**Hand-over after the visit: powered wrist exerciser**

The customer rents rehabilitation equipment to people at home after wrist fractures and surgery. They want a table-top passive motion machine. The forearm is strapped down, the hand holds a grip, and a motor swings the wrist slowly to and fro. A wired hand control with a screen goes with it, and something soft for the elbow. They would take 150 a year.

**What it must do**
- Bend the wrist forward and back at least 80 degrees each way, and also sideways, at up to 180 degrees a minute, for either arm.
- Turn the wrist with 4 N m, and never more than 6 N m, even if the electronics fail. With the power off, the patient must be able to push the arm away with 50 N.
- Suit hands whose grip centre lies 55 to 75 mm from the wrist. Hand size and kind of motion are changed without tools.
- Stop from the hand control even if its processor hangs.

**Where it lives**
- It stands loose on a kitchen table, with a patient strapped in and a hand of 0.6 kg on the grip. The wrist may be no higher than 140 mm above the table.
- Patients lean on things: 100 N down on the grip, or 50 N down on the rear of the forearm support, must break nothing.
- It travels in their rental case, in a space of 450 x 150 x 210 mm. Machine and control together weigh at most 2.5 kg.
- Between patients it is wiped with disinfectant. Soft parts come off by hand or stand wiping.
- It runs from their medical adapters: 12 V, 1.25 A, barrel plug 5.5 x 2.1 mm. It may draw 5 W.
- IEC 60601-1 applies, with its home-use part.

We are a small maker of medical equipment with our own assembly and machining. Outside suppliers do castings, mouldings, printing, sheet metal, extrusions, upholstery, electronics and coatings.

**Design reasoning**

**What the wrist and the table ask for**

The drive must give 4 N m at 3 degrees a second, which is only 0.2 W at the wrist. Speed and power are easy; a safe limit on torque is not. At 6 N m, a grip 47 mm from the wrist pushes sideways with 6 / 0.047 = 128 N. That and the 100 N of a leaning patient size the arm. Height and standing loose on a table decide the layout.

**One upright axis for two motions**

I put the driven axis upright under the wrist, so the hand's weight loads bearings and not the motor. With the grip upright the swing bends the wrist forward and back. With the grip rolled a quarter turn it bends sideways.

A second motor for the sideways motion would sit on the moving arm, 145 mm out. It would need a cable across the joint and put weight where the machine tips most easily. One motor and a grip turned by hand spare the arm that weight, and leave it only the thin lead of the switch asked for below.

**Keeping the wrist low**

A motor standing under the output shaft is 58 mm long. From the underside of the upper plate to the wrist takes another 90 mm: 24 to the top of the cap's badge, 7 of air under the grip's yoke, and 59 from there to the wrist. With the housing's floor at 3.5 mm that makes over 150 mm, against 140 allowed. So the motor lies down and drives through a worm.

The 25 mm gearmotor turns at 20 rpm. Through 40:1 that gives 0.5 rpm, or 180 degrees a minute. At a worm efficiency of 35 percent, 4 N m needs 4 / (40 x 0.35) = 0.29 N m, and the gearmotor gives 0.45. An Oldham coupling keeps worm thrust and offset away from its head.

The worm is module 0.8 with a pitch diameter of 11.2 mm, and meshes with a bought throated bronze wheel. Its thrust is 4 / 0.016 = 250 N, or 375 N at the limit. It goes into a small thrust bearing at each end, rated 930 N static. The lead angle is 4 degrees and no weight drives the axis, so there is no brake.

**A limit that electronics cannot break**

Limiting the motor's current is the simple answer, and it fails. The 0.3 N m that gives 4.2 N m through a worm at 35 percent gives 7.2 N m if the grease lets it reach 60 percent. The limit has to lie behind the worm.

The wheel therefore has no key. It is pinched between the cam and a pressure ring, both on flats of the shaft. A disc spring under the hub's badge presses with 1610 N on faces of 10.8 and 14 mm mean radius: 1610 x 0.13 x 0.0248 = 5.2 N m. At a friction of 0.10 it still carries 4, and only at 0.15 does it reach 6. Set to the full 6 N m, it would pass the limit as soon as friction rose at all. With the power off, 5.2 / 0.1475 = 35 N on the arm's upright pushes it back.

Arm, cam and angle magnet keep their positions to each other when the clutch slips, so the limits stay true. The controller turns back at 90 degrees, sealed switches open at about 94, and a lug meets a steel pin at 98.

**A chassis that is also ballast**

Two 6 mm steel plates, 19 mm apart, hold shaft, worm and motor. They weigh about 0.6 kg together. In aluminium they would lose 0.4 kg low down, where it keeps the machine on its feet. The six feet stand as far out as the housing's rounded edge allows.

The drive's 128 N acts at the grip, 111 mm above the lower bearing's centre. Over 23.7 mm between bearing centres that is 128 x 111 / 23.7 = 600 N on the upper bearing and about 470 N on the lower. The worm can add about 200 N to each; bearings of this size bear about 1 kN static. The forearm's riser stands on the upper plate, so the upper shell carries none of that weight. A squeezed EPDM gasket seals round it, and a felt ring keeps dust out under the hub.

**Arm, sleeve and grip**

The arm is a 22 x 5 mm steel bar. With 100 N at 47 mm, its upright bends with 100 x 0.1005 = 10 N m, or 110 MPa. At 6 N m it twists, with a shear stress of about 80 MPa. Together that is √(110² + 3 x 80²) = 177 MPa, and S235 yields at 235.

The grip's yoke is welded to a 10 mm stainless rod, which slides 40 mm in a sleeve and sets the grip 47 to 87 mm from the wrist. At the bush's face the drive's 128 N bends the rod with 128 x 0.091 = 11.6 N m. With the grip level, so that the slot lies on the loaded side, that is about 150 MPa, still below the 190 at which annealed 304 yields. A key stops it turning, and a hand knob presses on that key to lock it.

The sleeve has a square that sits in the arm's boss, upright or level. The square takes the forearm's twist, while a notched ring nut only keeps it seated. Backed off two and a half turns, the nut lets the sleeve out to be turned. A plain clamp would have to hold the twist by friction.

**Forearm, hand and elbow**

A 2.5 mm aluminium trough on a steel backbone carries a moulded pad and two straps. Its rear half falls 13 degrees toward the elbow, which rests on a loose foam cushion. With 50 N on the rear wings, the backbone bends at the riser's edge with 3.1 N m. At the screw hole there, that is 44 MPa.

**Control in the hand**

The screen sits in the wired pendant that the customer wants, which leaves the housing's top to the hub and the swinging arm. The adapter plugs into the pendant, and a coiled six-core cable runs to the drive. The stop key breaks the motor's supply directly, without the processor. At 4 N m the motor takes 12 x 0.16 = 1.9 W and the display 1.2 W, which leaves 1.9 W of the 5 for the boards.

**Making 150 a year**

- The shells and strap lugs are printed in PA12. This volume does not carry mould tools, and printing allows ribs, posts and wells without draft.
- Plates, arm, yoke, backbone and trough are laser-cut. Those that need it are bent with plain tools, and bearing seats are machined afterwards.
- Shaft, worm, hub, sleeve and rod are turned, then milled where they need flats or slots.
- Pad and cushion are poured foam in simple two-part moulds.
- Motor, wheel, bearings, coupling, switches, display and adapter are bought.

**Putting it together and opening it again**

Pins, spacers and sensor board go on the lower plate first. Worm and wheel are meshed and lowered in together. Motor, switches and drive board follow, then the upper plate and the upper shell. The finished cable plugs in from below, and the lower shell closes over its strain relief.

Riser and backbone come next, then hub, arm and spring. The clutch is set with a spring balance before the badge is bonded on. Grip and trough go on last. The upper plate is cut away over the motor and has driver holes over the switches and board, so these come out with the gearbox shut.

**Check against the brief**

- Forward and back 80 degrees each way: met, 90. Sideways: met, with the grip turned level by hand.
- 180 degrees a minute: just reached by the ratio at the motor's 20 rpm; to be tested under load.
- 4 N m: met by calculation at the motor. To be tested at the clutch: set to 5.2, it carries just 4 at the low friction.
- Never over 6 N m: to be tested. Each clutch is set to 4 x 0.13 / 0.10 = 5.2, which still carries 4 N m at the low friction and leaves 0.8 in reserve. Friction may drift further with grease and wear; a wear test must show that it goes on slipping between 4 and 6 N m.
- Pushed away with 50 N: met on the arm's upright, 35 N by calculation, though it drifts with the clutch. Missed at the grip, where it takes 60 to 111 N. As 50 N at 75 mm is under 4 N m, the buyer must say if the upright will do.
- Grip at 55 to 75 mm, changed without tools: met, 47 to 87. Either arm: met, as trough and yoke are symmetrical and the arm swings 90 degrees to each side.
- Stop with a hung processor: met, by the key in the motor's supply.
- Wrist below 140 mm: met, 126.
- Case: met for the machine itself, about 370 x 121 x 185 mm with the arm straight and the grip slid in. That leaves 80 mm of the length. Whether pendant, cable and cushion fit round the machine isn't shown, and a packing layout must be drawn.
- 2.5 kg: estimated at about 2, to be weighed.
- 100 N and 50 N: the stresses worked out are below yield; welds and joints are to be tested with the base held.
- Standing loose: missed when leaned on, otherwise to be tested. With the arm square and the grip right out, I estimate that the machine alone bears only 0.37 kg. It relies on the forearm's weight in the trough. In that pose it can tip at well under 30 N on the grip, and it will tip at 30 to 50 N on the rear wings. Fold-out legs must set feet round the grip's whole swing, 87 mm from the shaft, and round the rear wings. They must fit the case and the half kilo left.
- Cleaning: pad, straps and cushion cover come off by hand. The grip's foam is wiped, and its resistance is to be tested. The four webbing tabs stay riveted on and can only be wiped. Plain webbing would soak up what is wiped on it and miss the aim, so theirs is coated with plastic; how coating and cut edges stand the disinfectant is to be tested too. The felt ring under the hub is glued in and soaks as well: it must give way to a wipeable seal.
- 12 V adapter: met, with a 12 V motor and a 5.5 x 2.1 mm socket in the pendant. 5 W: to be measured; at the drive's current limit of 0.23 A only 1 W is left for the boards.
- IEC 60601-1: missed as long as the machine can tip when leaned on and a wrong range can force a wrist. The rest is to be tested, and so is the home-use part, IEC 60601-1-11.
- 150 a year: suits these processes; not costed.

Three more weak spots remain. The reversing force is read from motor current, so it shifts with the worm's efficiency: set to 2 N m at 35 percent, it becomes 2 x 60 / 35 = 3.4 at 60. Before release the torque must be measured behind the worm instead. Nothing senses which way the grip is rolled, so the therapist must set the range to match. That could force a wrist far sideways: a switch at the sleeve must let the controller refuse the wrong range. Its lead must cross the joint with slack for the whole swing, which is to be tested, and needs a seventh core in the coiled cable. A fist broader than 85 mm meets the strap's lugs, so the foam must grow toward the 95 mm that yoke and lugs leave for it.

The model below has no legs, grip switch, torque sensor, wipeable hub seal or longer grip foam yet. Next:

1. Legs, grip switch, torque sensor, hub seal and longer foam: draw and test them before any release, and draw the packing layout with them.
2. The clutch's wear test and the buyer's answer on the push: also needed before release.

design.py (build123d, millimetres) builds the pieces and their assembly, and ends with product, the parts list, where each made piece names the folder of its shop programs. Its other words: bodies: what moves as one, the first standing still; joins: how the copies of a body hold; joints: a tree, each at 0 in the pose drawn; after: joints that move first; holds_by: the pair that keeps a setting, or hand, or load; stops: copies that meet at the end of a range; couples: gears, screws, belts and cables; followers: pushed along until they touch; cables: drawn only; order: each copy with the way it comes from, and how far; show: about six seconds of the product at work; comes_out: pulls right out; beside: lies by the product; yearly: how many are made in a year; spec: the ratings, loads, sizes and flows of such a product; drives: what moves each axis; tools: tool points with their payload. Part 1 of 3:

FILE: design.py
"""Wrist mechanotherapy device: a table-top passive motion machine with one driven axis and a wired pendant."""
import functools
import math

from build123d import *


SWING = -36
SWING_STOP, SWING_WORK = 98, 90  # the controller turns back at 90, the switches open at 94, the pin stops the arm at 98

# Screws and inserts
CLEAR = {2.5: 2.7, 3: 3.4, 4: 4.5, 5: 5.5}
SINK = 2.24  # countersink of ISO 10642, times the thread
EDGE = 0.4  # lead-in of bores and shaft ends
INSERT_D, INSERT_L, INSERT_HOLE = 4, 4, 6
BOSS_D, WELL_BOSS_D, WELL_D = 8, 9, 6.2

# Housing
NOSE_R, TAIL_X, TAIL_R, WALL = 38, -121, 24, 2.5
BOTTOM_Z, SEAM_Z, TOP_Z = 1, 23, 45
BOTTOM_R, TOP_R = 6, 5
SEAM_GAP, LIP_H, LIP_PLAY = 0.6, 2.5, 0.25
FRONT_BOSSES = [(28.5, 9), (28.5, -9)]
REAR_BOSSES = [(-111, 15), (-111, -15)]
SHELL_SCREW_Z, RIB_XS, RIB_T = 6, (-50, -98), 2
RIB_NOTCH_Y, RIB_NOTCH_W = -11, 18  # the cable's cores pass the rear rib here
FOOT_D, FOOT_H, FOOT_IN = 10, 1.5, 5.5  # on pads under the housing's rounded edge, as far out as they go
FEET = [(NOSE_R - FOOT_IN, 0), (TAIL_X + FOOT_IN, 0), *((x, side * (NOSE_R - FOOT_IN)) for x in (0, TAIL_X + TAIL_R) for side in (1, -1))]
CABLE_Z, CABLE_D, RELIEF_D, RELIEF_NECK = 14, 4.5, 10, 7
RELIEF_ANCHOR = (9, 13, 2.5)  # the flange inside the wall
FELT_BORE, FELT_D, FELT_T, FELT_SEAT = 40, 52, 1.5, 0.8

# Chassis: two steel plates on four spacers, which keep the unit standing with its arm swung out
PLATE_T, LOWER_Z, GAP = 6, 11, 19
DECK_Z = LOWER_Z + PLATE_T
UPPER_Z = DECK_Z + GAP
ROOF_Z = UPPER_Z + PLATE_T
LOWER_R, UPPER_R, UPPER_NOSE_X, PLATE_TAIL_X, PLATE_TAIL_Y, PLATE_CORNER = 34.5, 33, 24, -106, 11, 4
LOCATING_SPACERS, TAIL_SPACERS = [(0, -27), (-32, 0)], [(-100, -20), (-100, 3)]
SPACERS = LOCATING_SPACERS + TAIL_SPACERS
SPACER_AF, SPIGOT_D, SPIGOT_L, SPIGOT_PLAY, FREE_SEAT_D = 10, 7, 2, 0.03, 7.5  # two spigots locate the upper plate, the other two are free in it
LOWER_WINDOW = (-86, -15, 14, 18)  # x, y, length, width: under the cable's plug
UPPER_STEP_X, KEY_HOLE_D, DRIVER_HOLE_D = -25, 3, 4  # motor, board and switches come out with the gearbox shut
LEAD_HOLE, LEAD_HOLE_D = (-32, -14), 8
LOWER_BEARING, UPPER_BEARING, WORM_BEARING, THRUST_BEARING = (12, 21, 5), (15, 24, 5), (6, 13, 5), (4, 10, 4)  # 6801, 6802, 686, F4-10M: bore, outside, width
TIGHT, K5, SLIP = 0.02, 0.006, 0.01  # holes of pressed pins, pressed journals, and fits that slide together
# The upper bearing (N7) is held between its lip and two screws, and locates the shaft; the lower one (H7) floats over its lip.
UPPER_SEAT, LOWER_SEAT = (UPPER_BEARING[1] - 0.015, 22, UPPER_BEARING[2]), (LOWER_BEARING[1] + SLIP, 19, LOWER_BEARING[2])  # across, lip, depth
END_FLOAT, RETAINERS, RETAINER_L, VENT_D = 0.3, [(14.6, 0), (-14.6, 0)], 5, 1.6

# Worm gear, 40:1
MODULE, TEETH, QUOTIENT, PRESSURE, BACKLASH = 0.8, 40, 14, 20, 0.08  # a standard diameter quotient, and no profile shift
WORM_PITCH_R, WHEEL_PITCH_R = MODULE * QUOTIENT / 2, MODULE * TEETH / 2
CENTRES = WORM_PITCH_R + WHEEL_PITCH_R
WORM_TIP_R, WORM_ROOT_R, LEAD = WORM_PITCH_R + MODULE, WORM_PITCH_R - 1.25 * MODULE, math.pi * MODULE
WORM_Z = DECK_Z + GAP / 2
WORM_HALF, WORM_NECK_D, WORM_SHOULDER, THRUST_X, WORM_NOSE, WORM_TAIL = 7, 8, 9, 14.5, 18.2, -30
WHEEL_D, WHEEL_FACE, WHEEL_BORE = MODULE * (TEETH + 3), 8, 18
WHEEL_Z = WORM_Z - WHEEL_FACE / 2
BRACKET_HALF, BRACKET_Y0, BRACKET_Y1, BRACKET_ROOM_R = 23, 6, 31, 17.8
BRACKET_PINS, DOWEL_D, DOWEL_L, PIN_DEPTH, BRACKET_TAP = [(19, 11), (-19, 11)], 3, 8, 5, 7.5
GLAND_THREAD, GLAND_PITCH, GLAND_L, GLAND_TAP, GLAND_BORE, WASHER_SEAT, WASHER_SEAT_D = 14, 1, 6.5, 7, 5, 1, THRUST_BEARING[1] + 0.1
GLAND_PINS, GLAND_PIN_D, GLAND_PIN_DEPTH = [(4.5, 0), (-4.5, 0)], 2, 3  # for a pin wrench

# Gearmotor, 25 mm spur head: pilot 7, two M3 17 apart, 4 mm shaft with a flat
MOTOR_X, MOTOR_D, HEAD_L, MOTOR_L, MOTOR_HOLES, MOTOR_PILOT_D = -47, 25, 25, 56, 17, 7
DRIVE_D, DRIVE_FLAT, DRIVE_FLAT_L, MOTOR_SHAFT_L, TAG_OFFSET = 4, 1.5, 7, 12, 8
MOUNT_T, MOUNT_H, MOUNT_FOOT, MOUNT_SCREW, MOUNT_PITCH = 3, 17, 15, 10.5, 18.5
MOUNT_SCREWS = [(MOTOR_X + MOUNT_SCREW, CENTRES + side * MOUNT_PITCH / 2) for side in (1, -1)]
COUPLING_D, COUPLING_L, COUPLING_HUB, TENON_W, TENON_H, TENON_GAP, SET_SCREW_L = 12, 15, 5, 3, 2, 0.2, 4  # Oldham
COUPLING_X = WORM_TAIL + COUPLING_HUB - COUPLING_L

# Output shaft, cam and limit switches
SHAFT_D, SHOULDER_D, FLANGE_D, STEP_D, STEP_H, CAM_T, CAM_H = UPPER_BEARING[0], 18, 21, 14.5, 0.5, 2.2, 3.5
SHAFT_Z0, SHAFT_Z1, SHAFT_TAP = 10.5, 54.5, 14
STEP_Z, CAM_Z, RING_Z = DECK_Z + END_FLOAT, WHEEL_Z - CAM_H, WHEEL_Z + WHEEL_FACE
KEY, KEY_DEPTH, KEYWAY_TO, KEY_CORNER, HUB_KEY_L = 5, 3, 9.8, 1.6, 12  # DIN 6885 B, 5 x 5
MAGNET_D, MAGNET_H, MAGNET_SEAT = 6, 2.5, 2
STOP_R, STOP_D, STOP_L = 15, 5, 10
CAM_BASE_R, CAM_LUG_R, CAM_LOBE_R, LOBE_HALF, LOBE_RAMP, LUG_ROOT_R = 12, 15.8, 17.3, 41, 10, 3
LUG_HALF = 180 - SWING_STOP - math.degrees(math.asin(STOP_D / 2 / STOP_R))
# Sealed long-stroke switch, D2HW size: its tip stands 7 from the holes, switches at 6.4 +-0.2 and may be pressed to 5.1
SWITCH_ANGLES, SWITCH_R, SWITCH_SIZE = (-50, -130), 18, (8, 18.5, 5.3)
SWITCH_HOLES, SWITCH_TAGS, PLUNGER_OUT, PLUNGER_TRAVEL = [(5, 6.5), (5, -6.5)], 5, 2, 1.9

# Slip clutch: the wheel has no key, and is pinched between the cam and a pressure ring, which both sit on the shaft's flats
# The hub's screw draws the stack together through a disc spring under the badge. Each unit is set to slip at 5.2 N m, with 1610 N on faces of
# 10.8 and 14 mean radius at a friction of 0.13; at 0.10 it still carries 4, and at 0.15 it reaches 6. Arm, cam and magnet keep their angle to each other when it slips.
FLATS_AF, FLATS_PLAY, FLATS_CORNER, WHEEL_PLAY = 15.2, 0.05, 4, 0.03
RING_D, RING_LAND, RING_RELIEF, RING_RIM, RING_POCKET, RING_NECK = 30, 2, 0.3, 3.2, 2.8, 0.5
RING_T, FLATS_TOP = UPPER_Z - RING_Z, RING_Z + RING_POCKET - 0.3
SPRING_D, SPRING_BORE, SPRING_T, SPRING_FREE, SPRING_H = 22.5, 11.2, 1.25, 1.75, 1.44  # DIN 2093 A 22.5
SPRING_PLAY, CAP_FLOOR, CAP_BORE, SEAT_D, SEAT_T, SEAT_L = 0.2, 1, 13, 14, 1.3, 3.2

# Boards
BOARD_T, SENSOR_T, POST_D, POST_H = 1.6, 1, 5, 4
DRIVE_BOARD, DRIVE_AT = (54, 34), (-66, -15)
DRIVE_HOLES = [(x, y) for x in (23.5, -23.5) for y in (13.5, -13.5)]
DRIVE_PLUGS = {"cable": (-22, 0, 90, 6), "motor": (-10, 13, 0, 2), "sensor": (22, 3, 90, 3), "front switch": (13, -13, 0, 2), "rear switch": (3, -13, 0, 2)}  # x, y, turn, ways
SENSOR_X0, SENSOR_X1, SENSOR_W, SENSOR_HOLES, SENSOR_PLUG_X = -28, 19, 14, [(15, 0), (-15, 0)], -24
SENSOR_Z = LOWER_Z - POST_H - SENSOR_T
PLUG_PITCH, PLUG_W, SOCKET_H, PLUG_H = 2, 4.5, 6, 8  # JST PH

# Hub and arm
HUB_D, HUB_Z, HUB_TOP, HUB_EDGE_R, HUB_BOSS_D = 58, 45.5, 55, 2, 34
HUB_FOOT, HUB_BOSS_Z = UPPER_Z + UPPER_BEARING[2], ROOF_Z + 0.5
CAP_D, CAP_H, CAP_EDGE, BADGE_D, BADGE_T, BADGE_SEAT = 38, 4.5, 1.5, 26, 1, 0.5
BAR_T, BAR_BEND_R, ARM_W, EYE_D, POCKET_PLAY = 5, 5, 22, 37, 0.3
ARM_Z = HUB_TOP - BAR_T
ARM_SCREW_R, KINK_R, KINK, UPRIGHT_R, ROD_Z = 13, 78, 11, 145, 126
ARM_SCREWS = [(ARM_SCREW_R * math.cos(math.radians(a)), ARM_SCREW_R * math.sin(math.radians(a))) for a in (0, 120, 240)]

# Grip mount: a sleeve sits in the boss on the arm, the rod slides in the sleeve
COLLAR_D, COLLAR_L, BOSS_L, HORN_DROP = 22, 8, 9, 5
NECK_D, NECK_PLAY = 16, 0.03
INDEX_AF, INDEX_CORNER, INDEX_L, INDEX_DEPTH, INDEX_PLAY = 16.2, 3.5, 2.2, 2.4, 0.05  # a square that sets the grip upright or level
NUT_THREAD, NUT_PITCH, NUT_L, NOTCHES, NOTCH_D, NOTCH_DEPTH = NECK_D, 1, 6, 12, 3, 0.8
NUT_BACK, NUT_RECESS_D = 2.5, 18.4  # the nut backs off over the bush's flange until the square comes free
BUSH_D, BUSH_L, BUSH_FLANGE_D, BUSH_FLANGE_T, BUSH_TIGHT = 12, 9, 18, 1, 0.04
COLLAR_R = UPRIGHT_R + BOSS_L
SLEEVE_L = BOSS_L + NUT_L  # on the wrist's side of the collar
ROD_D, ROD_PLAY = 10, 0.05
ROD_TENON_AF, ROD_TENON_PLAY, END_SCREW, END_TAP = 8, 0.2, 3, 8
ROD_HEAD = 1.5
ROD_KEY, ROD_KEY_L, ROD_KEYWAY_TO, ROD_KEY_PLAY = 3, 12, 6.2, 0.1  # DIN 6885 B, 3 x 3: it stays in the sleeve, and the knob presses it on the rod
SLOT_W, SLOT_FLOOR, SLOT_L = ROD_KEY + 0.04, 3, 55
END_D, END_T = 14, 2
KNOB_D, KNOB_H, KNOB_UNDER, KNOB_NECK_D, KNOB_NECK_H, KNOB_THREAD, KNOB_PITCH, POINT_D, POINT_L = 20, 9, 23, 10, 4, 5, 0.8, 3.5, 0.6
KNOB_R = COLLAR_R + COLLAR_L / 2

# Yoke and grip
YOKE_W, YOKE_CLEAR, YOKE_TIP_R, YOKE_KNEE_R, YOKE_BACK_R, YOKE_SLANT, YOKE_BEND_R, GRIP_R = 16, 106, 38, 76, 95.5, 60, 6.5, 47
ROD_R0, ROD_R1 = YOKE_BACK_R + BAR_T / 2, COLLAR_R + COLLAR_L
SLIDE = COLLAR_R - SLEEVE_L - BUSH_FLANGE_T - ROD_R0
CORE_D, CORE_TAP, FOAM_D, FOAM_L, FOAM_EDGE_R = 10, 10, 22, 86, 4
LUG_T, LUG_EYE_R, LUG_FLARE, LUG_EDGE_R, LUG_PLAY, LUG_NIP = 5.5, 9, 20, 1, 0.4, 0.3
LUG_BAR_D, LUG_BAR_R, LUG_SLOT, LUG_CHEEK = 5, 17.5, (2.5, 22), 3
HAND_STRAP_W, FINGER_GAP, FINGER_R, FINGER_HALF, HAND_TUCK, HAND_FLAP = 20, 22, 16, 22, 8, 28  # as set for fingers 22 thick

# Riser and cradle
RISER_X, RISER_L, RISER_W, RISER_H, RISER_CORNER = -76, 40, 20, 30, 1
RISER_SCREWS = (12, -6)  # forward of its middle, as the forearm's weight hangs behind it
GASKET_W, GASKET_T, GASKET_SQUEEZE, RISER_PLAY = 3, 2, 0.7, 0.3  # between the riser's shoulder and the housing's top
RISER_STEP = TOP_Z + GASKET_T - GASKET_SQUEEZE - ROOF_Z
BACKBONE_TAIL, CRADLE_SCREWS, CRADLE_SCREW = 60, (38, 14, -30, -52), 3  # from the kink, + toward the hand
CRADLE_Z, CRADLE_T, SPINE, WING_FLAT, WING_CORNER = ROOF_Z + RISER_H + BAR_T, 2.5, 11, 14, 5
CRADLE_NOSE, CRADLE_KINK_X, CRADLE_TAIL, DROOP, CRADLE_BEND_R = -36, -111, 82, 13, 2.5
# Wings: from, to and the strap's middle (from the kink, + toward the hand), outside radius, angle
FRONT_WING, REAR_WING = (6, 48, 27, 26, 50), (-75, -25, -49, 50, 36)
RIVET_D, RIVET_HOLE, RIVET_SINK, RIVET_PITCH, RIVET_UP = 5, 5.2, 8.2, 19, 6.5
PAD_T, PAD_LIFT, PAD_BEND, DIMPLE, DIMPLE_DEPTH = 7, 0.5, 20, (1.5, 5, 2), 0.8
# Pad: place along the spine, half the width measured round the trough, thickness
PAD_ROWS = [(82, 17, 3), (81, 21, 5.5), (78, 25, 7), (69, 31, 7), (57, 42, 7), (47, 49, 7), (27, 49, 7), (8, 48, 7), (-4, 40, 7), (-15, 49, 7), (-26, 58, 7),
            (-49, 59, 7), (-75, 58, 7), (-85, 55, 7), (-89, 50, 5.5), (-90, 46, 3)]

# Straps
WEB_W, WEB_T, WEB_GAP = 38, 1.5, 0.1
TAB_TAIL, TAB_SHUT, TAB_EYE, TAB_R = 7, 11, 19, 1.5
LOOP_WIRE, LOOP_W, LOOP_H, LOOP_R, LOOP_GAP, LOOP_LEAN = 2, 42, 15, 2.5, 0.4, 120
FOLD_R, EYE_L, FLAP_ANGLE, FLAP_L, TIP_L, PILE = 1.5, 8, 25, 14, 10, 0.5  # hook and loop lies between the layers
FRONT_ARCH, REAR_ARCH = (28, 68), (42, 66)  # inside radius, and height over the plate
STRAP_LIFT = FOLD_R - LOOP_WIRE / 2  # each fold is drawn up against its bar

# Pendant: x from head to tail, the face at z = 0
PENDANT_AT, PENDANT_HEADING, PENDANT_TILT = (118, 212), 115, 6
PENDANT_L, PENDANT_H, PENDANT_BELLY, PENDANT_SEAM, PENDANT_WALL, PENDANT_EDGE_R = 160, 36, 22, -11, 2.2, 5
PENDANT_HALF, SHOULDER_X, WAIST_X, TAIL_HALF, SHOULDER_R, WAIST_R = 44, 122, 138, 27, 25, 12
HUMP_X, BELLY_X = 40, 66
SCREEN_X, SCREEN, DISPLAY = 68.5, (95, 54), (106, 68, 5.5)  # 4.3 inch
PENDANT_SCREWS, PENDANT_SCREW_Z = [(10, 32), (10, -32), (143, 15), (143, -15)], -15
PENDANT_BOARD, PENDANT_BOARD_AT = (40, 52), (23, 0, -25.6)
PENDANT_HOLES = [(x, y) for x in (-16, 11) for y in (22.5, -22.5)]
PENDANT_PLUGS = {"cable": (5, 11, 90, 6), "display": (16.5, 10, 90, 4), "stop": (16.5, -12, 90, 2)}
JACK, JACK_UP, BARREL_D, BARREL_L = (14, 9, 11), 6.5, 5.5, 12  # barrel socket 5.5 x 2.1
JACK_PINS, JACK_PIN_D = [(-6.3, 0), (-12.3, 0), (-9.3, -4.7)], 1.6
PENDANT_CABLE, BUTTON_AT, BUTTON_D, BUTTON_L = (13, -19), (22, -19), 10, 13  # stop key
BUZZER_X, SOUND_PITCH, SOUND_SLOT = 13, 4, (24, 2.5)  # under the board, over a grille
GROOVE_X, GROOVE_PITCH, GROOVES, GROOVE_D, GROOVE_DEPTH = 67, 14, 6, 2, 0.6
FERRITE_D, FERRITE_L, LEAD_D = 16, 32, 3.5
COIL_R, COIL_PITCH, CORE_WIRE = 8, 6, 0.9

# Elbow cushion
CUSHION_AT, CUSHION_TURN, CUSHION_W, CUSHION_L, CUSHION_H, CUSHION_SKIRT = (-270, 37), -14, 84, 184, 46, 12.5
CUSHION_SIDE_R, CUSHION_CROWN_R, CUSHION_END_R = 27.5, 47, 14
CLOTH_T, ZIP_TAPE, ZIP_W, ZIP_T, SLIDER_Y, PIPING_D = 1, 9, 5, 1, -42, 2
ZIP_TOP, ZIP_Z = CLOTH_T + ZIP_TAPE, CLOTH_T + ZIP_TAPE / 2


# ---------------------------------------------------------------- geometry shared by several pieces

def polar(radius, degrees):
    return Vector(radius * math.cos(math.radians(degrees)), radius * math.sin(math.radians(degrees)))


def bearing_of(vector):
    return math.degrees(math.atan2(vector.Y, vector.X))


def chamfered(points):
    """A closed profile whose corners (r, z, size) are chamfered."""
    out = []
    for before, (r, z, *size), after in zip([points[-1], *points], points, [*points[1:], points[0]]):
        ends = [Vector(r, z) + (Vector(*other[:2]) - Vector(r, z)).normalized() * size[0] for other in (before, after)] if size else [Vector(r, z)]
        out += [(end.X, end.Y) for end in ends]
    return out


def half_section(points):
    """The sketch that is revolved about z for a turned piece."""
    with BuildSketch(Plane.XZ) as section:
        Polygon(*chamfered(points), align=None)
    return section.sketch


def rounded(points):
    """A polygon whose corners (x, y, radius) are rounded."""
    with BuildSketch() as shape:
        Polygon(*[p[:2] for p in points], align=None)
        for x, y, *radius in points:
            if radius:
                fillet(shape.vertices().sort_by_distance((x, y, 0))[0], radius[0])
    face = shape.face()
    return face if face.normal_at().Z > 0 else -face


def through(corners, radius):
    """The middle line of a bar bent at its corners: start, heading, and steps of (straight, turn, radius)."""
    legs = [Vector(*b) - Vector(*a) for a, b in zip(corners, corners[1:])]
    turns = [(bearing_of(b) - bearing_of(a) + 180) % 360 - 180 for a, b in zip(legs, legs[1:])] + [0]
    setbacks = [0] + [radius * math.tan(math.radians(abs(turn) / 2)) for turn in turns]
    return Vector(*corners[0]), bearing_of(legs[0]), [(leg.length - a - b, turn, radius) for leg, turn, a, b in zip(legs, turns, setbacks, setbacks[1:])]


def around(circles):
    """The same for webbing led round circles (x, y, radius), radius positive to the left; both ends have radius 0."""
    lengths, headings = [], []
    for a, b in zip(circles, circles[1:]):
        span, step = Vector(*b[:2]) - Vector(*a[:2]), b[2] - a[2]
        lengths.append(math.sqrt(span.length ** 2 - step ** 2))
        headings.append(bearing_of(span) - math.degrees(math.asin(step / span.length)))
    turns = [(b - a) % math.copysign(360, circle[2]) for a, b, circle in zip(headings, headings[1:], circles[1:])] + [0]
    return Vector(*circles[0][:2]), headings[0], [(length, turn, abs(circle[2])) for length, turn, circle in zip(lengths, turns, circles[1:])]


def centre_line(path, aside=0):
    """The edges of such a line, or of one that runs so far to its left."""
    start, heading, steps = path
    here, edges = start + polar(aside, heading + 90), []
    for straight, turn, radius in steps:
        edges.append(Edge.make_line(here, here + polar(straight, heading)))
        here += polar(straight, heading)
        if turn:
            reach = math.copysign(radius, turn) - aside
            arc = [here + polar(reach, heading + 90) - polar(reach, heading + 90 + share * turn) for share in (0, 0.5, 1)]
            edges.append(Edge.make_three_point_arc(*arc))
            here, heading = arc[-1], heading + turn
    return edges


def band(path, thickness):
    """The side view of a strip along such a line."""
    left, right = (centre_line(path, aside) for aside in (thickness / 2, -thickness / 2))
    head, tail = Edge.make_line(left[0] @ 0, right[0] @ 0), Edge.make_line(left[-1] @ 1, right[-1] @ 1)
    return Face(Wire([*left, tail, *reversed(right), head], sequenced=True))


def slab(z0, z1):
    """All that lies between two heights."""
    return Solid.make_box(600, 600, z1 - z0, Plane((-300, -300, z0)))


def keyway(top):
    """The cut of a hub's keyway, on the -x side of the bore."""
    return Solid.make_box(KEYWAY_TO, KEY, top, Plane((-KEYWAY_TO, -KEY / 2, 0)))


def cable_notch(y, z, top, play):
    """What lies above the level z in a wall at x = 0, as wide as the strain relief's neck: the notch of one shell, and the tongue of the other."""
    return Solid.make_box(3 * WALL, RELIEF_NECK + play, top - z, Plane((-WALL, y - (RELIEF_NECK + play) / 2, z)))


LOW = (Align.CENTER, Align.CENTER, Align.MIN)
HIGH = (Align.CENTER, Align.CENTER, Align.MAX)
FLIP = Rot(180, 0, 0)
ALONG = Plane((0, 0, 0), x_dir=(0, 0, 1), z_dir=(1, 0, 0)).location  # lays a turned piece along x, its own x upward


# ---------------------------------------------------------------- housing

def housing_plan(inset):
    with BuildSketch() as plan:
        Rectangle(-TAIL_X - inset, 2 * (NOSE_R - inset), align=(Align.MAX, Align.CENTER))
        fillet(plan.vertices().group_by(Axis.X)[0], TAIL_R - inset)
        Circle(NOSE_R - inset)
    return plan.sketch


@functools.cache
def housing_body(inset):
    with BuildPart() as body:
        extrude(Plane.XY.offset(BOTTOM_Z + inset) * housing_plan(inset), TOP_Z - BOTTOM_Z - 2 * inset)
        fillet(body.edges().group_by(Axis.Z)[-1], TOP_R - inset)
        fillet(body.edges().group_by(Axis.Z)[0], BOTTOM_R - inset)
    return body.part


def make_lower_shell():
    with BuildPart() as shell:
        add(housing_body(0) & slab(0, SEAM_Z - SEAM_GAP / 2))
        add(housing_body(WALL / 2 + LIP_PLAY / 2) & slab(SEAM_Z - 1, SEAM_Z + LIP_H))
        with Locations(*[(x, y, FOOT_H) for x, y in FEET]):
            Cylinder(FOOT_D / 2, BOTTOM_R, align=LOW)
        add(housing_body(WALL), mode=Mode.SUBTRACT)
        for x in RIB_XS:  # the chassis lies on these
            add(housing_body(WALL / 2) & Solid.make_box(RIB_T, 2 * NOSE_R, LOWER_Z, Plane((x - RIB_T / 2, -NOSE_R, 0))))
        with Locations((RIB_XS[-1], RIB_NOTCH_Y, BOTTOM_Z + WALL)):
            Box(RIB_T, RIB_NOTCH_W, LOWER_Z, align=LOW, mode=Mode.SUBTRACT)
        for places, top in ((FRONT_BOSSES, LOWER_Z), (REAR_BOSSES, DECK_Z)):
            with Locations(*[(x, y, top) for x, y in places]):
                Cylinder(WELL_BOSS_D / 2, top - BOTTOM_Z - WALL / 2, align=HIGH)
        with Locations(*[Pos(x, y, 0) * FLIP for x, y in FRONT_BOSSES + REAR_BOSSES]):
            CounterBoreHole(CLEAR[3] / 2, WELL_D / 2, SHELL_SCREW_Z, DECK_Z)
        with Locations(*FEET):
            Cylinder(FOOT_D / 2 + LIP_PLAY, FOOT_H, align=LOW, mode=Mode.SUBTRACT)
        add(Pos(TAIL_X, 0, 0) * cable_notch(0, CABLE_Z - RELIEF_NECK / 2, TOP_Z, LIP_PLAY), mode=Mode.SUBTRACT)
    return shell.part


def riser_foot(play=0.0):
    with BuildSketch() as foot:
        RectangleRounded(RISER_L - 2 * (GASKET_W - play), RISER_W - 2 * (GASKET_W - play), GASKET_W + play)
    return foot.sketch


def make_upper_shell():
    with BuildPart() as shell:
        add(housing_body(0) & slab(SEAM_Z + SEAM_GAP / 2, TOP_Z + 1))
        add(housing_body(WALL / 2 - LIP_PLAY / 2) & slab(SEAM_Z, SEAM_Z + LIP_H), mode=Mode.SUBTRACT)
        add(housing_body(0) & Pos(TAIL_X, 0, 0) * cable_notch(0, CABLE_Z + RELIEF_NECK / 2, SEAM_Z + LIP_H, -LIP_PLAY))
        add(housing_body(WALL), mode=Mode.SUBTRACT)
        with Locations(*[(x, y, DECK_Z) for x, y in FRONT_BOSSES + REAR_BOSSES]):
            Cylinder(BOSS_D / 2, TOP_Z - WALL / 2 - DECK_Z, align=LOW)
            Cylinder(INSERT_D / 2, INSERT_HOLE + 1, align=LOW, mode=Mode.SUBTRACT)
        with Locations((0, 0, TOP_Z)):
            CounterBoreHole(HUB_BOSS_D / 2 + 1, FELT_D / 2 + LIP_PLAY, FELT_SEAT, WALL)
        with Locations((RISER_X, 0, ROOF_Z)):  # under the gasket the roof lies on the upper plate
            Box(RISER_L, RISER_W, WALL / 2, align=LOW)
        extrude(Pos(RISER_X, 0, ROOF_Z) * riser_foot(RISER_PLAY), TOP_Z - ROOF_Z, mode=Mode.SUBTRACT)
    return shell.part


def make_riser_gasket():
    """Closed-cell EPDM, squeezed by a third: what runs down the riser stays outside the housing."""
    with BuildPart() as gasket:
        with BuildSketch():
            RectangleRounded(RISER_L, RISER_W, RISER_CORNER)
            add(riser_foot(), mode=Mode.SUBTRACT)
        extrude(amount=GASKET_T)
    return gasket.part


def make_felt_ring():
    with BuildPart() as ring:
        with BuildSketch():
            Circle(FELT_D / 2)
            Circle(FELT_BORE / 2, mode=Mode.SUBTRACT)
        extrude(amount=FELT_T)
    return ring.part


# ---------------------------------------------------------------- chassis

SWITCH_PLACES = [Rot(0, 0, angle) * Pos(SWITCH_R, 0, 0) for angle in SWITCH_ANGLES]
SWITCH_SCREWS = [tuple((place * Pos(*hole)).position)[:2] for place in SWITCH_PLACES for hole in SWITCH_HOLES]
DRIVE_POSTS = [(DRIVE_AT[0] + x, DRIVE_AT[1] + y) for x, y in DRIVE_HOLES]
RISER_TAPS = [(RISER_X + x, 0) for x in RISER_SCREWS]


def plate_outline(radius, step):
    """Round at the nose, and cut away behind the step for the motor."""
    with BuildSketch() as outline:
        add(rounded([(0, radius), (step, radius, 2), (step, PLATE_TAIL_Y, 1.5), (PLATE_TAIL_X, PLATE_TAIL_Y, PLATE_CORNER),
                     (PLATE_TAIL_X, -radius, 4 * PLATE_CORNER), (0, -radius)]))
        with BuildSketch():
            Circle(radius)
            Rectangle(radius, 2 * radius, align=(Align.MIN, Align.CENTER), mode=Mode.INTERSECT)
    return outline.sketch


def lower_blank():
    with BuildSketch() as blank:
        add(plate_outline(LOWER_R, MOTOR_X))
        with Locations(LEAD_HOLE):
            Circle(LEAD_HOLE_D / 2, mode=Mode.SUBTRACT)
        with Locations(LOWER_WINDOW[:2]):
            RectangleRounded(*LOWER_WINDOW[2:], PLATE_CORNER, mode=Mode.SUBTRACT)
    return blank.sketch


def upper_blank():
    with BuildSketch() as blank:
        add(plate_outline(UPPER_R, UPPER_STEP_X))
        with Locations((UPPER_NOSE_X, 0)):
            Rectangle(UPPER_R, 2 * UPPER_R, align=(Align.MIN, Align.CENTER), mode=Mode.SUBTRACT)
        fillet(blank.vertices().group_by(Axis.X)[-1], PLATE_CORNER)
    return blank.sketch


def seat_profile(across, lip, depth):
    """A bearing's seat, open toward the plate's top."""
    floor = PLATE_T - depth
    return [(0, 0), (lip / 2, 0), (lip / 2, floor), (across / 2, floor), (across / 2, PLATE_T - EDGE), (across / 2 + EDGE, PLATE_T), (0, PLATE_T)]


SPIGOT_SEAT = SPIGOT_L + 0.5
PINS = [(BRACKET_PINS, DOWEL_D), ([(0, -STOP_R)], STOP_D)]


def make_lower_plate():
    with BuildPart() as plate:
        extrude(lower_blank(), PLATE_T)
        revolve(half_section(seat_profile(*LOWER_SEAT)), Axis.Z, mode=Mode.SUBTRACT)
        with Locations(Plane.XY.offset(PLATE_T)):
            with Locations(*SPACERS):
                Cylinder(SPIGOT_D / 2, SPIGOT_SEAT, align=HIGH, mode=Mode.SUBTRACT)
            for places, diameter in PINS:  # each pin is pressed to the floor of its hole
                with Locations(*places):
                    CounterBoreHole(VENT_D / 2, (diameter - TIGHT) / 2, PIN_DEPTH)
            for places, diameter in ((FRONT_BOSSES, CLEAR[3]), (MOUNT_SCREWS + SWITCH_SCREWS, 3), (DRIVE_POSTS + SENSOR_HOLES, 2.5)):
                with Locations(*places):
                    Hole(diameter / 2)
        with Locations(*[Pos(x, y, 0) * FLIP for x, y in SPACERS]):
            CounterSinkHole(CLEAR[4] / 2, SINK * 2, counter_sink_angle=90)
    return plate.part


def make_upper_plate():
    with BuildPart() as plate:
        extrude(upper_blank(), PLATE_T)
        revolve(half_section([(r, PLATE_T - z) for r, z in seat_profile(*UPPER_SEAT)]), Axis.Z, mode=Mode.SUBTRACT)
        for places, diameter in ((LOCATING_SPACERS, SPIGOT_D), (TAIL_SPACERS, FREE_SEAT_D)):
            with Locations(*places):
                Cylinder(diameter / 2, SPIGOT_SEAT, align=LOW, mode=Mode.SUBTRACT)
        with Locations(Plane.XY.offset(PLATE_T)):
            for places, size in ((SPACERS, 4), (BRACKET_PINS, 3)):
                with Locations(*places):
                    CounterSinkHole(CLEAR[size] / 2, SINK * size / 2, counter_sink_angle=90)
            for places, diameter in ((RISER_TAPS, 5), (RETAINERS, 3), (DRIVE_POSTS, KEY_HOLE_D), (SWITCH_SCREWS, DRIVER_HOLE_D)):
                with Locations(*places):
                    Hole(diameter / 2)
    return plate.part


SPIGOT_R, SPACER_R = (SPIGOT_D - SPIGOT_PLAY) / 2, SPACER_AF / math.sqrt(3)
SPACER_PROFILE = [(2, -SPIGOT_L), (SPIGOT_R, -SPIGOT_L, EDGE), (SPIGOT_R, 0), (SPACER_R, 0), (SPACER_R, GAP), (SPIGOT_R, GAP),
                  (SPIGOT_R, GAP + SPIGOT_L, EDGE), (2, GAP + SPIGOT_L)]


def make_spacer():
    with BuildPart() as spacer:
        with BuildSketch():
            RegularPolygon(SPACER_R, 6)
        extrude(amount=GAP)
        with Locations((0, 0, GAP / 2)):
            Cylinder(SPIGOT_R, GAP + 2 * SPIGOT_L)
        chamfer([edge for edge in spacer.edges().filter_by(GeomType.CIRCLE) if not 0 <= round(edge.center().Z) <= GAP], EDGE)
        Hole(2)
    return spacer.part


# ---------------------------------------------------------------- drive

# The two 686 bearings take the worm's side load and slide in their bore. Its thrust, 250 N rated and 375 N at the limit, goes into a thrust ball
# bearing at each end, one on the bore's floor and one on the gland, which is turned in until no end float is left.
BORE_END = THRUST_X + THRUST_BEARING[2]
GLAND_X = WASHER_SEAT - BORE_END - GLAND_L


def bracket_outline():
    with BuildSketch() as outline:
        with Locations((0, (BRACKET_Y0 + BRACKET_Y1) / 2)):
            Rectangle(2 * BRACKET_HALF, BRACKET_Y1 - BRACKET_Y0)
        with BuildSketch(mode=Mode.INTERSECT):  # follows the housing's nose
            Circle(LOWER_R)
            Rectangle(2 * LOWER_R, 2 * LOWER_R, align=(Align.MAX, Align.CENTER))
        Circle(BRACKET_ROOM_R, mode=Mode.SUBTRACT)
    return outline.sketch


def make_worm_bracket():
    """Its blind bore is the mesh's grease room."""
    seat, thread_end = (WORM_BEARING[1] + SLIP) / 2, GLAND_TAP - BRACKET_HALF
    bore = [(0, -BRACKET_HALF), (GLAND_THREAD / 2, -BRACKET_HALF), (GLAND_THREAD / 2, thread_end), (seat, thread_end), (seat, THRUST_X),
            (WASHER_SEAT_D / 2, THRUST_X), (WASHER_SEAT_D / 2, BORE_END), (0, BORE_END)]
    with BuildPart() as bracket:
        extrude(bracket_outline(), GAP)
        revolve(Pos(0, CENTRES, GAP / 2) * ALONG * half_section(bore), Axis((0, CENTRES, GAP / 2), (1, 0, 0)), mode=Mode.SUBTRACT)
        with Locations(*BRACKET_PINS):  # dowels from below, M3 from above
            Cylinder(DOWEL_D / 2, GAP, align=LOW, mode=Mode.SUBTRACT)
    return bracket.part


GLAND_PROFILE = [(GLAND_BORE / 2, 0), (GLAND_THREAD / 2, 0), (GLAND_THREAD / 2, GLAND_L, 0.7), (WASHER_SEAT_D / 2, GLAND_L),
                 (WASHER_SEAT_D / 2, GLAND_L - WASHER_SEAT), (GLAND_BORE / 2, GLAND_L - WASHER_SEAT)]


def make_gland():
    with BuildPart() as gland:
        revolve(half_section(GLAND_PROFILE), Axis.Z)
        with Locations(*GLAND_PINS):
            Cylinder(GLAND_PIN_D / 2, GLAND_PIN_DEPTH, align=LOW, mode=Mode.SUBTRACT)
    return gland.part


JOURNAL_R, STUB_R = (WORM_BEARING[0] + K5) / 2, DRIVE_D / 2 - SLIP
WORM_END = [(WORM_TIP_R, WORM_HALF, 1.5), (WORM_NECK_D / 2, WORM_HALF), (WORM_NECK_D / 2, WORM_SHOULDER), (JOURNAL_R, WORM_SHOULDER),
            (JOURNAL_R, THRUST_X, 0.3), (STUB_R, THRUST_X)]
WORM_PROFILE = [(0, WORM_TAIL), (STUB_R, WORM_TAIL, EDGE), *[(r, -z, *size) for r, z, *size in reversed(WORM_END)], *WORM_END, (STUB_R, WORM_NOSE, EDGE), (0, WORM_NOSE)]
WORM_GAP_ROOT = LEAD / 2 - 2 * (WORM_PITCH_R - WORM_ROOT_R) * math.tan(math.radians(PRESSURE))


def make_worm():
    """Single start, right hand; its lead angle of 4 degrees holds the arm without a brake."""
    over = WORM_TIP_R + 0.2
    mouth = WORM_GAP_ROOT / 2 + (over - WORM_ROOT_R) * math.tan(math.radians(PRESSURE))
    with BuildPart() as groove:
        with BuildLine() as turn:
            Helix(LEAD, LEAD, WORM_PITCH_R)
        sweep(half_section([(WORM_ROOT_R, -WORM_GAP_ROOT / 2), (over, -mouth), (over, mouth), (WORM_ROOT_R, WORM_GAP_ROOT / 2)]), turn.line, is_frenet=True)
    with BuildPart() as worm:
        revolve(half_section(WORM_PROFILE), Axis.Z)
        for k in range(-3, 4):
            add(Pos(0, 0, (k - 0.25) * LEAD) * groove.part, mode=Mode.SUBTRACT)
        with Locations((DRIVE_FLAT, 0, WORM_TAIL)):
            Box(DRIVE_D, DRIVE_D, DRIVE_FLAT_L, align=(Align.MIN, Align.CENTER, Align.MIN), mode=Mode.SUBTRACT)
    return worm.part


def thread_flank(side, depth, height):
    """Where a flank lies along the worm, so far from its axis toward the wheel and so high over it."""
    half = (LEAD / 2 + BACKLASH) / 2 - (math.hypot(depth, height) - WORM_PITCH_R) * math.tan(math.radians(PRESSURE))
    return side * half - MODULE / 2 * math.atan2(height, depth)


def wheel_flank(side, depth, height):
    """The point of the wheel that this point of the worm touches, as the two roll on each other."""
    along, y = thread_flank(side, depth, height), CENTRES - depth
    x = (y - WHEEL_PITCH_R) * 0.001 / (thread_flank(side, depth + 0.001, height) - along)
    return Vector(x, y, height).rotate(Axis.Z, math.degrees((x - along) / WHEEL_PITCH_R))


def wheel_gap():
    """The room between two teeth, on the +y side: it wraps round the worm, so that they touch along a line."""
    sections = []
    for height in (share * WHEEL_FACE for share in (-0.52, -0.4, -0.2, 0, 0.2, 0.4, 0.52)):
        tip, root = (math.sqrt(radius ** 2 - height ** 2) for radius in (WORM_TIP_R, WORM_TIP_R + MODULE / 4))
        left, right = ([wheel_flank(side, tip + k / 4 * (WORM_ROOT_R - tip), height) for k in range(5)] for side in (-1, 1))
        floor = [left[0], *(Vector(thread_flank(side, tip, height), CENTRES - root, height) for side in (-1, 1)), right[0]]
        sections.append(Wire([*(Edge.make_line(a, b) for a, b in zip(floor, floor[1:])), Edge.make_spline(right), Edge.make_line(right[-1], left[-1]),
                              Edge.make_spline(left[::-1])]))
    return Solid.make_loft(sections)


def make_worm_wheel():
    """Throated: its flanks bear about 280 MPa at the rated 4 N m and 340 at the limit, in grease."""
    gap = Pos(0, 0, WHEEL_FACE / 2) * wheel_gap()
    with BuildPart() as wheel:
        revolve(half_section([(WHEEL_BORE / 2, 0, EDGE), (WHEEL_D / 2, 0), (WHEEL_D / 2, WHEEL_FACE), (WHEEL_BORE / 2, WHEEL_FACE, EDGE)]), Axis.Z)
        with Locations((0, 0, WHEEL_FACE / 2)):
            Torus(CENTRES, WORM_PITCH_R - MODULE, mode=Mode.SUBTRACT)
        with PolarLocations(0, TEETH, start_angle=180 / TEETH):
            add(gap, mode=Mode.SUBTRACT)
    return wheel.part


def make_motor_mount():
    with BuildPart() as mount:
        with BuildSketch(Plane.XZ):
            Polygon((0, 0), (MOUNT_FOOT, 0), (MOUNT_FOOT, MOUNT_T), (MOUNT_T, MOUNT_T), (MOUNT_T, MOUNT_H), (0, MOUNT_H), align=None)
        extrude(amount=MOTOR_D / 2, both=True)
        with Locations(Pos(0, 0, GAP / 2) * ALONG):
            Cylinder(MOTOR_PILOT_D / 2 + 0.05, MOUNT_T, align=LOW, mode=Mode.SUBTRACT)
            with GridLocations(0, MOTOR_HOLES, 1, 2):
                Cylinder(CLEAR[3] / 2, MOUNT_T, align=LOW, mode=Mode.SUBTRACT)
        with Locations(*[(x - MOTOR_X, y - CENTRES, MOUNT_T) for x, y in MOUNT_SCREWS]):
            Hole(CLEAR[3] / 2)
    return mount.part


FOOT_R, STEM_R = (LOWER_BEARING[0] + K5) / 2, (SHAFT_D - SLIP) / 2  # the lower bearing is pressed on; the hub's screw clamps all that is above the flange
WHEEL_SEAT_R = (WHEEL_BORE - WHEEL_PLAY) / 2
SHAFT_PROFILE = [(0, SHAFT_Z0 + MAGNET_SEAT), (MAGNET_D / 2 + 0.05, SHAFT_Z0 + MAGNET_SEAT), (MAGNET_D / 2 + 0.05, SHAFT_Z0), (FOOT_R, SHAFT_Z0, EDGE),
                 (FOOT_R, STEP_Z), (STEP_D / 2, STEP_Z), (STEP_D / 2, STEP_Z + STEP_H), (FLANGE_D / 2, STEP_Z + STEP_H), (FLANGE_D / 2, CAM_Z), (WHEEL_SEAT_R, CAM_Z),
                 (WHEEL_SEAT_R, FLATS_TOP, EDGE), (STEM_R, FLATS_TOP), (STEM_R, SHAFT_Z1, EDGE), (2.5, SHAFT_Z1), (2.5, SHAFT_Z1 - SHAFT_TAP), (2.1, SHAFT_Z1 - SHAFT_TAP),
                 (2.1, SHAFT_Z1 - SHAFT_TAP - 3), (0, SHAFT_Z1 - SHAFT_TAP - 3)]
HUB_KEY_Z = SHAFT_Z1 - HUB_KEY_L


def make_output_shaft():
    """It reaches through the hub into the arm's steel eye, and one key drives both."""
    with BuildPart() as shaft:
        revolve(half_section(SHAFT_PROFILE), Axis.Z)
        with Locations((0, 0, CAM_Z)):
            with GridLocations(FLATS_AF + WHEEL_BORE, 0, 2, 1):
                Box(WHEEL_BORE, WHEEL_BORE, FLATS_TOP - CAM_Z, align=LOW, mode=Mode.SUBTRACT)
        with BuildSketch(Plane.YZ.offset(KEY_DEPTH - SHAFT_D / 2)):
            with Locations((0, HUB_KEY_Z + HUB_KEY_L / 2)):
                RectangleRounded(KEY, HUB_KEY_L + 2 * KEY_CORNER, KEY_CORNER)
        extrude(amount=-SHAFT_D / 2, mode=Mode.SUBTRACT)
    return shaft.part


def flats_hole():
    """It slides over the shaft's flats."""
    with BuildSketch() as hole:
        RectangleRounded(FLATS_AF + FLATS_PLAY, WHEEL_BORE + FLATS_PLAY, FLATS_CORNER)
    return hole.sketch


RING_BORE = SHAFT_D + 0.1
RING_PROFILE = [(RING_BORE / 2, RING_RELIEF), (RING_D / 2 - RING_LAND, RING_RELIEF), (RING_D / 2 - RING_LAND, 0), (RING_D / 2, 0), (RING_D / 2, RING_RIM),
                (RING_D / 2 - RING_LAND, RING_RIM), (SHOULDER_D / 2 + 1, RING_T - RING_NECK), (SHOULDER_D / 2, RING_T - RING_NECK), (SHOULDER_D / 2, RING_T), (RING_BORE / 2, RING_T)]


def make_pressure_ring():
    """Its land lies on the wheel and its neck under the upper bearing's inner ring; its back falls away under the retaining screws."""
    with BuildPart() as ring:
        revolve(half_section(RING_PROFILE), Axis.Z)
        extrude(flats_hole(), RING_POCKET, mode=Mode.SUBTRACT)
    return ring.part


def cam_outline():
    """The lug's ends meet the stop pin; the lobe on it opens a switch 4 degrees earlier, and presses it 0.6 further."""
    with BuildSketch() as outline:
        with BuildLine():
            for side in (1, -1):
                foot, top, end = (90 + side * a for a in (LOBE_HALF + LOBE_RAMP, LOBE_HALF, LUG_HALF))
                Line(polar(CAM_LOBE_R, top), polar(CAM_LUG_R, foot))
                ThreePointArc(*[polar(CAM_LUG_R, a) for a in (foot, (foot + end) / 2, end)])
                Line(polar(CAM_LUG_R, end), polar(CAM_BASE_R, end))
            ThreePointArc(*[polar(CAM_LOBE_R, 90 + a) for a in (-LOBE_HALF, 0, LOBE_HALF)])
            ThreePointArc(*[polar(CAM_BASE_R, 90 + a) for a in (LUG_HALF, 180, -LUG_HALF)])
        make_face()
        fillet([corner for corner in outline.vertices() if math.hypot(corner.X, corner.Y) < CAM_BASE_R + 1], LUG_ROOT_R)
    return outline.sketch


def make_cam():
    """Its hub is the clutch's lower face, and keeps the lobe 0.4 clear of the worm."""
    with BuildPart() as cam:
        extrude(cam_outline(), CAM_T, dir=(0, 0, 1))
        Cylinder(CAM_BASE_R, CAM_H, align=LOW)
        extrude(flats_hole(), CAM_H, mode=Mode.SUBTRACT)
    return cam.part


# ---------------------------------------------------------------- boards

def board_outline(size, holes, centre=(0, 0)):
    with BuildSketch() as outline:
        with Locations(centre):
            RectangleRounded(*size, 2)
        with Locations(*holes):
            Circle(CLEAR[2.5] / 2, mode=Mode.SUBTRACT)
    return outline.sketch


SENSOR_BOARD, SENSOR_CENTRE = (SENSOR_X1 - SENSOR_X0, SENSOR_W), ((SENSOR_X0 + SENSOR_X1) / 2, 0)


def make_drive_board():
    with BuildPart() as board:
        extrude(board_outline(DRIVE_BOARD, DRIVE_HOLES), BOARD_T)
    return board.part


def make_sensor_board():
    with BuildPart() as board:
        extrude(board_outline(SENSOR_BOARD, SENSOR_HOLES, SENSOR_CENTRE), SENSOR_T)
    return board.part


def make_pendant_board():
    with BuildPart() as board:
        extrude(board_outline(PENDANT_BOARD, PENDANT_HOLES), BOARD_T)
        with Locations(*JACK_PINS):
            Hole(JACK_PIN_D / 2)
    return board.part


# ---------------------------------------------------------------- hub and arm

HUB_PROFILE = [(SHAFT_D / 2, HUB_FOOT, 0.3), (SHOULDER_D / 2, HUB_FOOT), (SHOULDER_D / 2, HUB_BOSS_Z), (HUB_BOSS_D / 2, HUB_BOSS_Z, EDGE), (HUB_BOSS_D / 2, HUB_Z),
               (HUB_D / 2, HUB_Z, EDGE), (HUB_D / 2, HUB_TOP), (SHAFT_D / 2, HUB_TOP)]

def arm_plan(play=0.0):
    """The arm's eye and bar from above."""
    with BuildSketch() as plan:
        Rectangle(COLLAR_R + 1, ARM_W + 2 * play, align=(Align.MIN, Align.CENTER))
        Circle(EYE_D / 2 + play)
    return plan.sketch


def make_hub():
    with BuildPart() as hub:
        revolve(half_section(HUB_PROFILE), Axis.Z)
        fillet(hub.edges().filter_by(GeomType.CIRCLE).group_by(Axis.Z)[-1].sort_by(SortBy.RADIUS)[-1], HUB_EDGE_R)
        extrude(Plane.XY.offset(ARM_Z) * arm_plan(POCKET_PLAY), BAR_T, mode=Mode.SUBTRACT)
        with Locations(*[(x, y, ARM_Z) for x, y in ARM_SCREWS]):
            Hole(2)
        add(keyway(HUB_TOP), mode=Mode.SUBTRACT)
    return hub.part


CAP_PROFILE = [(CAP_BORE / 2, 0), (CAP_D / 2, 0, EDGE), (CAP_D / 2, CAP_H, CAP_EDGE), (BADGE_D / 2 + 0.2, CAP_H), (BADGE_D / 2 + 0.2, CAP_H - BADGE_SEAT),
               (SPRING_D / 2 + SPRING_PLAY, CAP_H - BADGE_SEAT), (SPRING_D / 2 + SPRING_PLAY, CAP_FLOOR), (CAP_BORE / 2, CAP_FLOOR)]


def make_hub_cap():
    with BuildPart() as cap:
        revolve(half_section(CAP_PROFILE), Axis.Z)
    return cap.part


SEAT_Z, PILOT_R = HUB_TOP + CAP_FLOOR + SPRING_H + SEAT_T, (SPRING_BORE - SPRING_PLAY) / 2
SEAT_PROFILE = [(CLEAR[5] / 2, -SEAT_L), (PILOT_R, -SEAT_L), (PILOT_R, -SEAT_T), (SEAT_D / 2, -SEAT_T), (SEAT_D / 2, 0), (CLEAR[5] / 2, 0, (SINK * 5 - CLEAR[5]) / 2)]


def make_spring_seat():
    """It centres the disc spring, and takes the head of the hub's screw."""
    with BuildPart() as seat:
        revolve(half_section(SEAT_PROFILE), Axis.Z)
    return seat.part


def make_badge():
    with BuildPart() as badge:
        Cylinder(BADGE_D / 2, BADGE_T, align=LOW)
    return badge.part


ARM_MID, UPRIGHT_MID = ARM_Z + BAR_T / 2, UPRIGHT_R + BAR_T / 2
ARM_PATH = through([(-EYE_D / 2, ARM_MID), (KINK_R, ARM_MID), (UPRIGHT_MID, ARM_MID + (UPRIGHT_MID - KINK_R) * math.tan(math.radians(KINK))),
                    (UPRIGHT_MID, ROD_Z - HORN_DROP)], BAR_BEND_R + BAR_T / 2)


def make_arm():
    with BuildPart() as arm:
        extrude(Plane.XZ * band(ARM_PATH, BAR_T), EYE_D / 2, both=True)
        extrude(arm_plan(), ROD_Z + ARM_W, mode=Mode.INTERSECT)
        with Locations(Pos(UPRIGHT_R, 0, ROD_Z) * ALONG):  # the boss's saddle
            Cylinder(COLLAR_D / 2, BAR_T, align=LOW, mode=Mode.SUBTRACT)
        with Locations((0, 0, HUB_TOP)):
            Hole(SHAFT_D / 2)
            with Locations(*ARM_SCREWS):
                CounterSinkHole(CLEAR[4] / 2, SINK * 2, counter_sink_angle=90)
        add(keyway(HUB_TOP), mode=Mode.SUBTRACT)
    return arm.part


# ---------------------------------------------------------------- grip mount, yoke and grip

def index_square(play=0.0):
    with BuildSketch() as square:
        RectangleRounded(INDEX_AF - play, INDEX_AF - play, INDEX_CORNER)
    return square.sketch


BOSS_PROFILE = [(NECK_D / 2, 0), (COLLAR_D / 2, 0), (COLLAR_D / 2, BOSS_L), (NECK_D / 2, BOSS_L)]


def make_boss():
    """Welded into the arm's saddle; its bore and square are cut afterwards."""
    with BuildPart() as boss:
        revolve(half_section(BOSS_PROFILE), Axis.Z)
        extrude(Plane.XY.offset(BOSS_L) * index_square(), -INDEX_DEPTH, mode=Mode.SUBTRACT)
    return boss.part


NECK_R, BUSH_END, THREAD_END = (NECK_D - NECK_PLAY) / 2, BUSH_L - BUSH_FLANGE_T - SLEEVE_L, NUT_PITCH - BOSS_L
KEYWAY_END = BUSH_END + ROD_KEY_L + 2 * ROD_KEY_PLAY
SLEEVE_PROFILE = [(BUSH_D / 2, -SLEEVE_L, 0.3), (NECK_R, -SLEEVE_L, 0.7), (NECK_R, -INDEX_L), (COLLAR_D / 2, -INDEX_L), (COLLAR_D / 2, COLLAR_L, 1),
                  (ROD_D / 2, COLLAR_L, EDGE), (ROD_D / 2, BUSH_END), (BUSH_D / 2, BUSH_END)]


def make_sleeve():
    """Its square takes the forearm's twist and its neck the drive's moment: the ring nut only keeps it seated."""
    with BuildPart() as sleeve:
        revolve(half_section(SLEEVE_PROFILE), Axis.Z)
        with BuildSketch():
            Circle(COLLAR_D)
            add(index_square(INDEX_PLAY), mode=Mode.SUBTRACT)
        extrude(amount=-INDEX_L, mode=Mode.SUBTRACT)
        with Locations(Pos(0, 0, COLLAR_L / 2) * ALONG):
            Cylinder(KNOB_THREAD / 2, COLLAR_D, align=LOW, mode=Mode.SUBTRACT)
        with Locations((0, 0, KEYWAY_END)):  # it runs out in the knob's hole
            Box(ROD_KEYWAY_TO, SLOT_W, KEYWAY_END + SLEEVE_L, align=(Align.MIN, Align.CENTER, Align.MAX), mode=Mode.SUBTRACT)
    return sleeve.part


NUT_PROFILE = [(NUT_RECESS_D / 2, 0), (COLLAR_D / 2, 0, EDGE), (COLLAR_D / 2, NUT_L, EDGE), (NUT_THREAD / 2, NUT_L), (NUT_THREAD / 2, NUT_BACK), (NUT_RECESS_D / 2, NUT_BACK)]
NOTCH_R = COLLAR_D / 2 + NOTCH_D / 2 - NOTCH_DEPTH


def make_ring_nut():
    with BuildPart() as nut:
        revolve(half_section(NUT_PROFILE), Axis.Z)
        with PolarLocations(NOTCH_R, NOTCHES):
            Hole(NOTCH_D / 2)
    return nut.part


POINT_Z = SLOT_FLOOR + ROD_KEY
KNOB_PROFILE = [(0, POINT_Z), (POINT_D / 2, POINT_Z, 0.2), (POINT_D / 2, POINT_Z + POINT_L), (KNOB_THREAD / 2, POINT_Z + POINT_L + 0.6),
                (KNOB_THREAD / 2, KNOB_UNDER - KNOB_NECK_H), (KNOB_NECK_D / 2, KNOB_UNDER - KNOB_NECK_H, EDGE), (KNOB_NECK_D / 2, KNOB_UNDER),
                (KNOB_D / 2, KNOB_UNDER, 1), (KNOB_D / 2, KNOB_UNDER + KNOB_H, 1), (0, KNOB_UNDER + KNOB_H)]


def make_knob():
    with BuildPart() as knob:
        revolve(half_section(KNOB_PROFILE), Axis.Z)
    return knob.part


ROD_L, ROD_RUN_R = ROD_R1 - ROD_R0, (ROD_D - ROD_PLAY) / 2
TENON_L = BAR_T + ROD_HEAD
ROD_PROFILE = [(0, -TENON_L), (ROD_RUN_R, -TENON_L, ROD_HEAD), (ROD_RUN_R, ROD_L, EDGE), (END_SCREW / 2, ROD_L), (END_SCREW / 2, ROD_L - END_TAP), (1.25, ROD_L - END_TAP),
               (1.25, ROD_L - END_TAP - 3), (0, ROD_L - END_TAP - 3)]


def make_rod():
    """The flats of its tenon set the yoke in line with the slot, and their shoulders set its depth."""
    with BuildPart() as rod:
        revolve(half_section(ROD_PROFILE), Axis.Z)
        with GridLocations(0, ROD_TENON_AF + ROD_D, 1, 2):
            Box(ROD_D, ROD_D, TENON_L, align=HIGH, mode=Mode.SUBTRACT)
        with BuildSketch(Plane.YZ.offset(SLOT_FLOOR)):
            with Locations((0, ROD_L - SLOT_L / 2)):
                SlotCenterToCenter(SLOT_L, SLOT_W, rotation=90)
        extrude(amount=ROD_D / 2, mode=Mode.SUBTRACT)
    return rod.part


END_PROFILE = [(CLEAR[3] / 2, 0), (END_D / 2, 0), (END_D / 2, END_T, 1), (CLEAR[3] / 2, END_T, (SINK * 3 - CLEAR[3]) / 2)]


def make_end_stop():
    with BuildPart() as stop:
        revolve(half_section(END_PROFILE), Axis.Z)
    return stop.part


YOKE_HALF = (YOKE_CLEAR + BAR_T) / 2
YOKE_BACK_HALF = YOKE_HALF - (YOKE_BACK_R - YOKE_KNEE_R) * math.tan(math.radians(YOKE_SLANT))
YOKE_PATH = through([(YOKE_TIP_R, -YOKE_HALF), (YOKE_KNEE_R, -YOKE_HALF), (YOKE_BACK_R, -YOKE_BACK_HALF), (YOKE_BACK_R, YOKE_BACK_HALF),
                     (YOKE_KNEE_R, YOKE_HALF), (YOKE_TIP_R, YOKE_HALF)], YOKE_BEND_R + BAR_T / 2)


def tenon_hole():
    """For the rod, with x along the yoke's bar."""
    with BuildSketch() as hole:
        Circle((ROD_D + ROD_TENON_PLAY) / 2)
        Rectangle(2 * ROD_D, ROD_TENON_AF + ROD_TENON_PLAY, mode=Mode.INTERSECT)
    return hole.sketch


def make_yoke():
    with BuildPart() as yoke:
        extrude(Plane.XZ * band(YOKE_PATH, BAR_T), YOKE_W / 2, both=True)
        with BuildSketch():
            with Locations((YOKE_TIP_R + YOKE_W / 2, 0)):
                Rectangle(YOKE_W, YOKE_W, align=(Align.MAX, Align.CENTER))
                Circle(YOKE_W / 2, mode=Mode.SUBTRACT)
        extrude(amount=YOKE_CLEAR, both=True, mode=Mode.SUBTRACT)
        with Locations(*[turn * Pos(GRIP_R, 0, YOKE_HALF + BAR_T / 2) for turn in (Rot(0, 0, 0), FLIP)]):
            CounterSinkHole(CLEAR[4] / 2, SINK * 2, BAR_T, counter_sink_angle=90)
        extrude(Pos(YOKE_BACK_R, 0, 0) * ALONG * tenon_hole(), BAR_T, both=True, mode=Mode.SUBTRACT)
    return yoke.part


CORE_END = [(0, YOKE_CLEAR / 2 - CORE_TAP - 3), (1.65, YOKE_CLEAR / 2 - CORE_TAP - 3), (1.65, YOKE_CLEAR / 2 - CORE_TAP), (2, YOKE_CLEAR / 2 - CORE_TAP),
            (2, YOKE_CLEAR / 2), (CORE_D / 2, YOKE_CLEAR / 2, EDGE)]
CORE_PROFILE = [(r, -z, *size) for r, z, *size in CORE_END] + CORE_END[::-1]
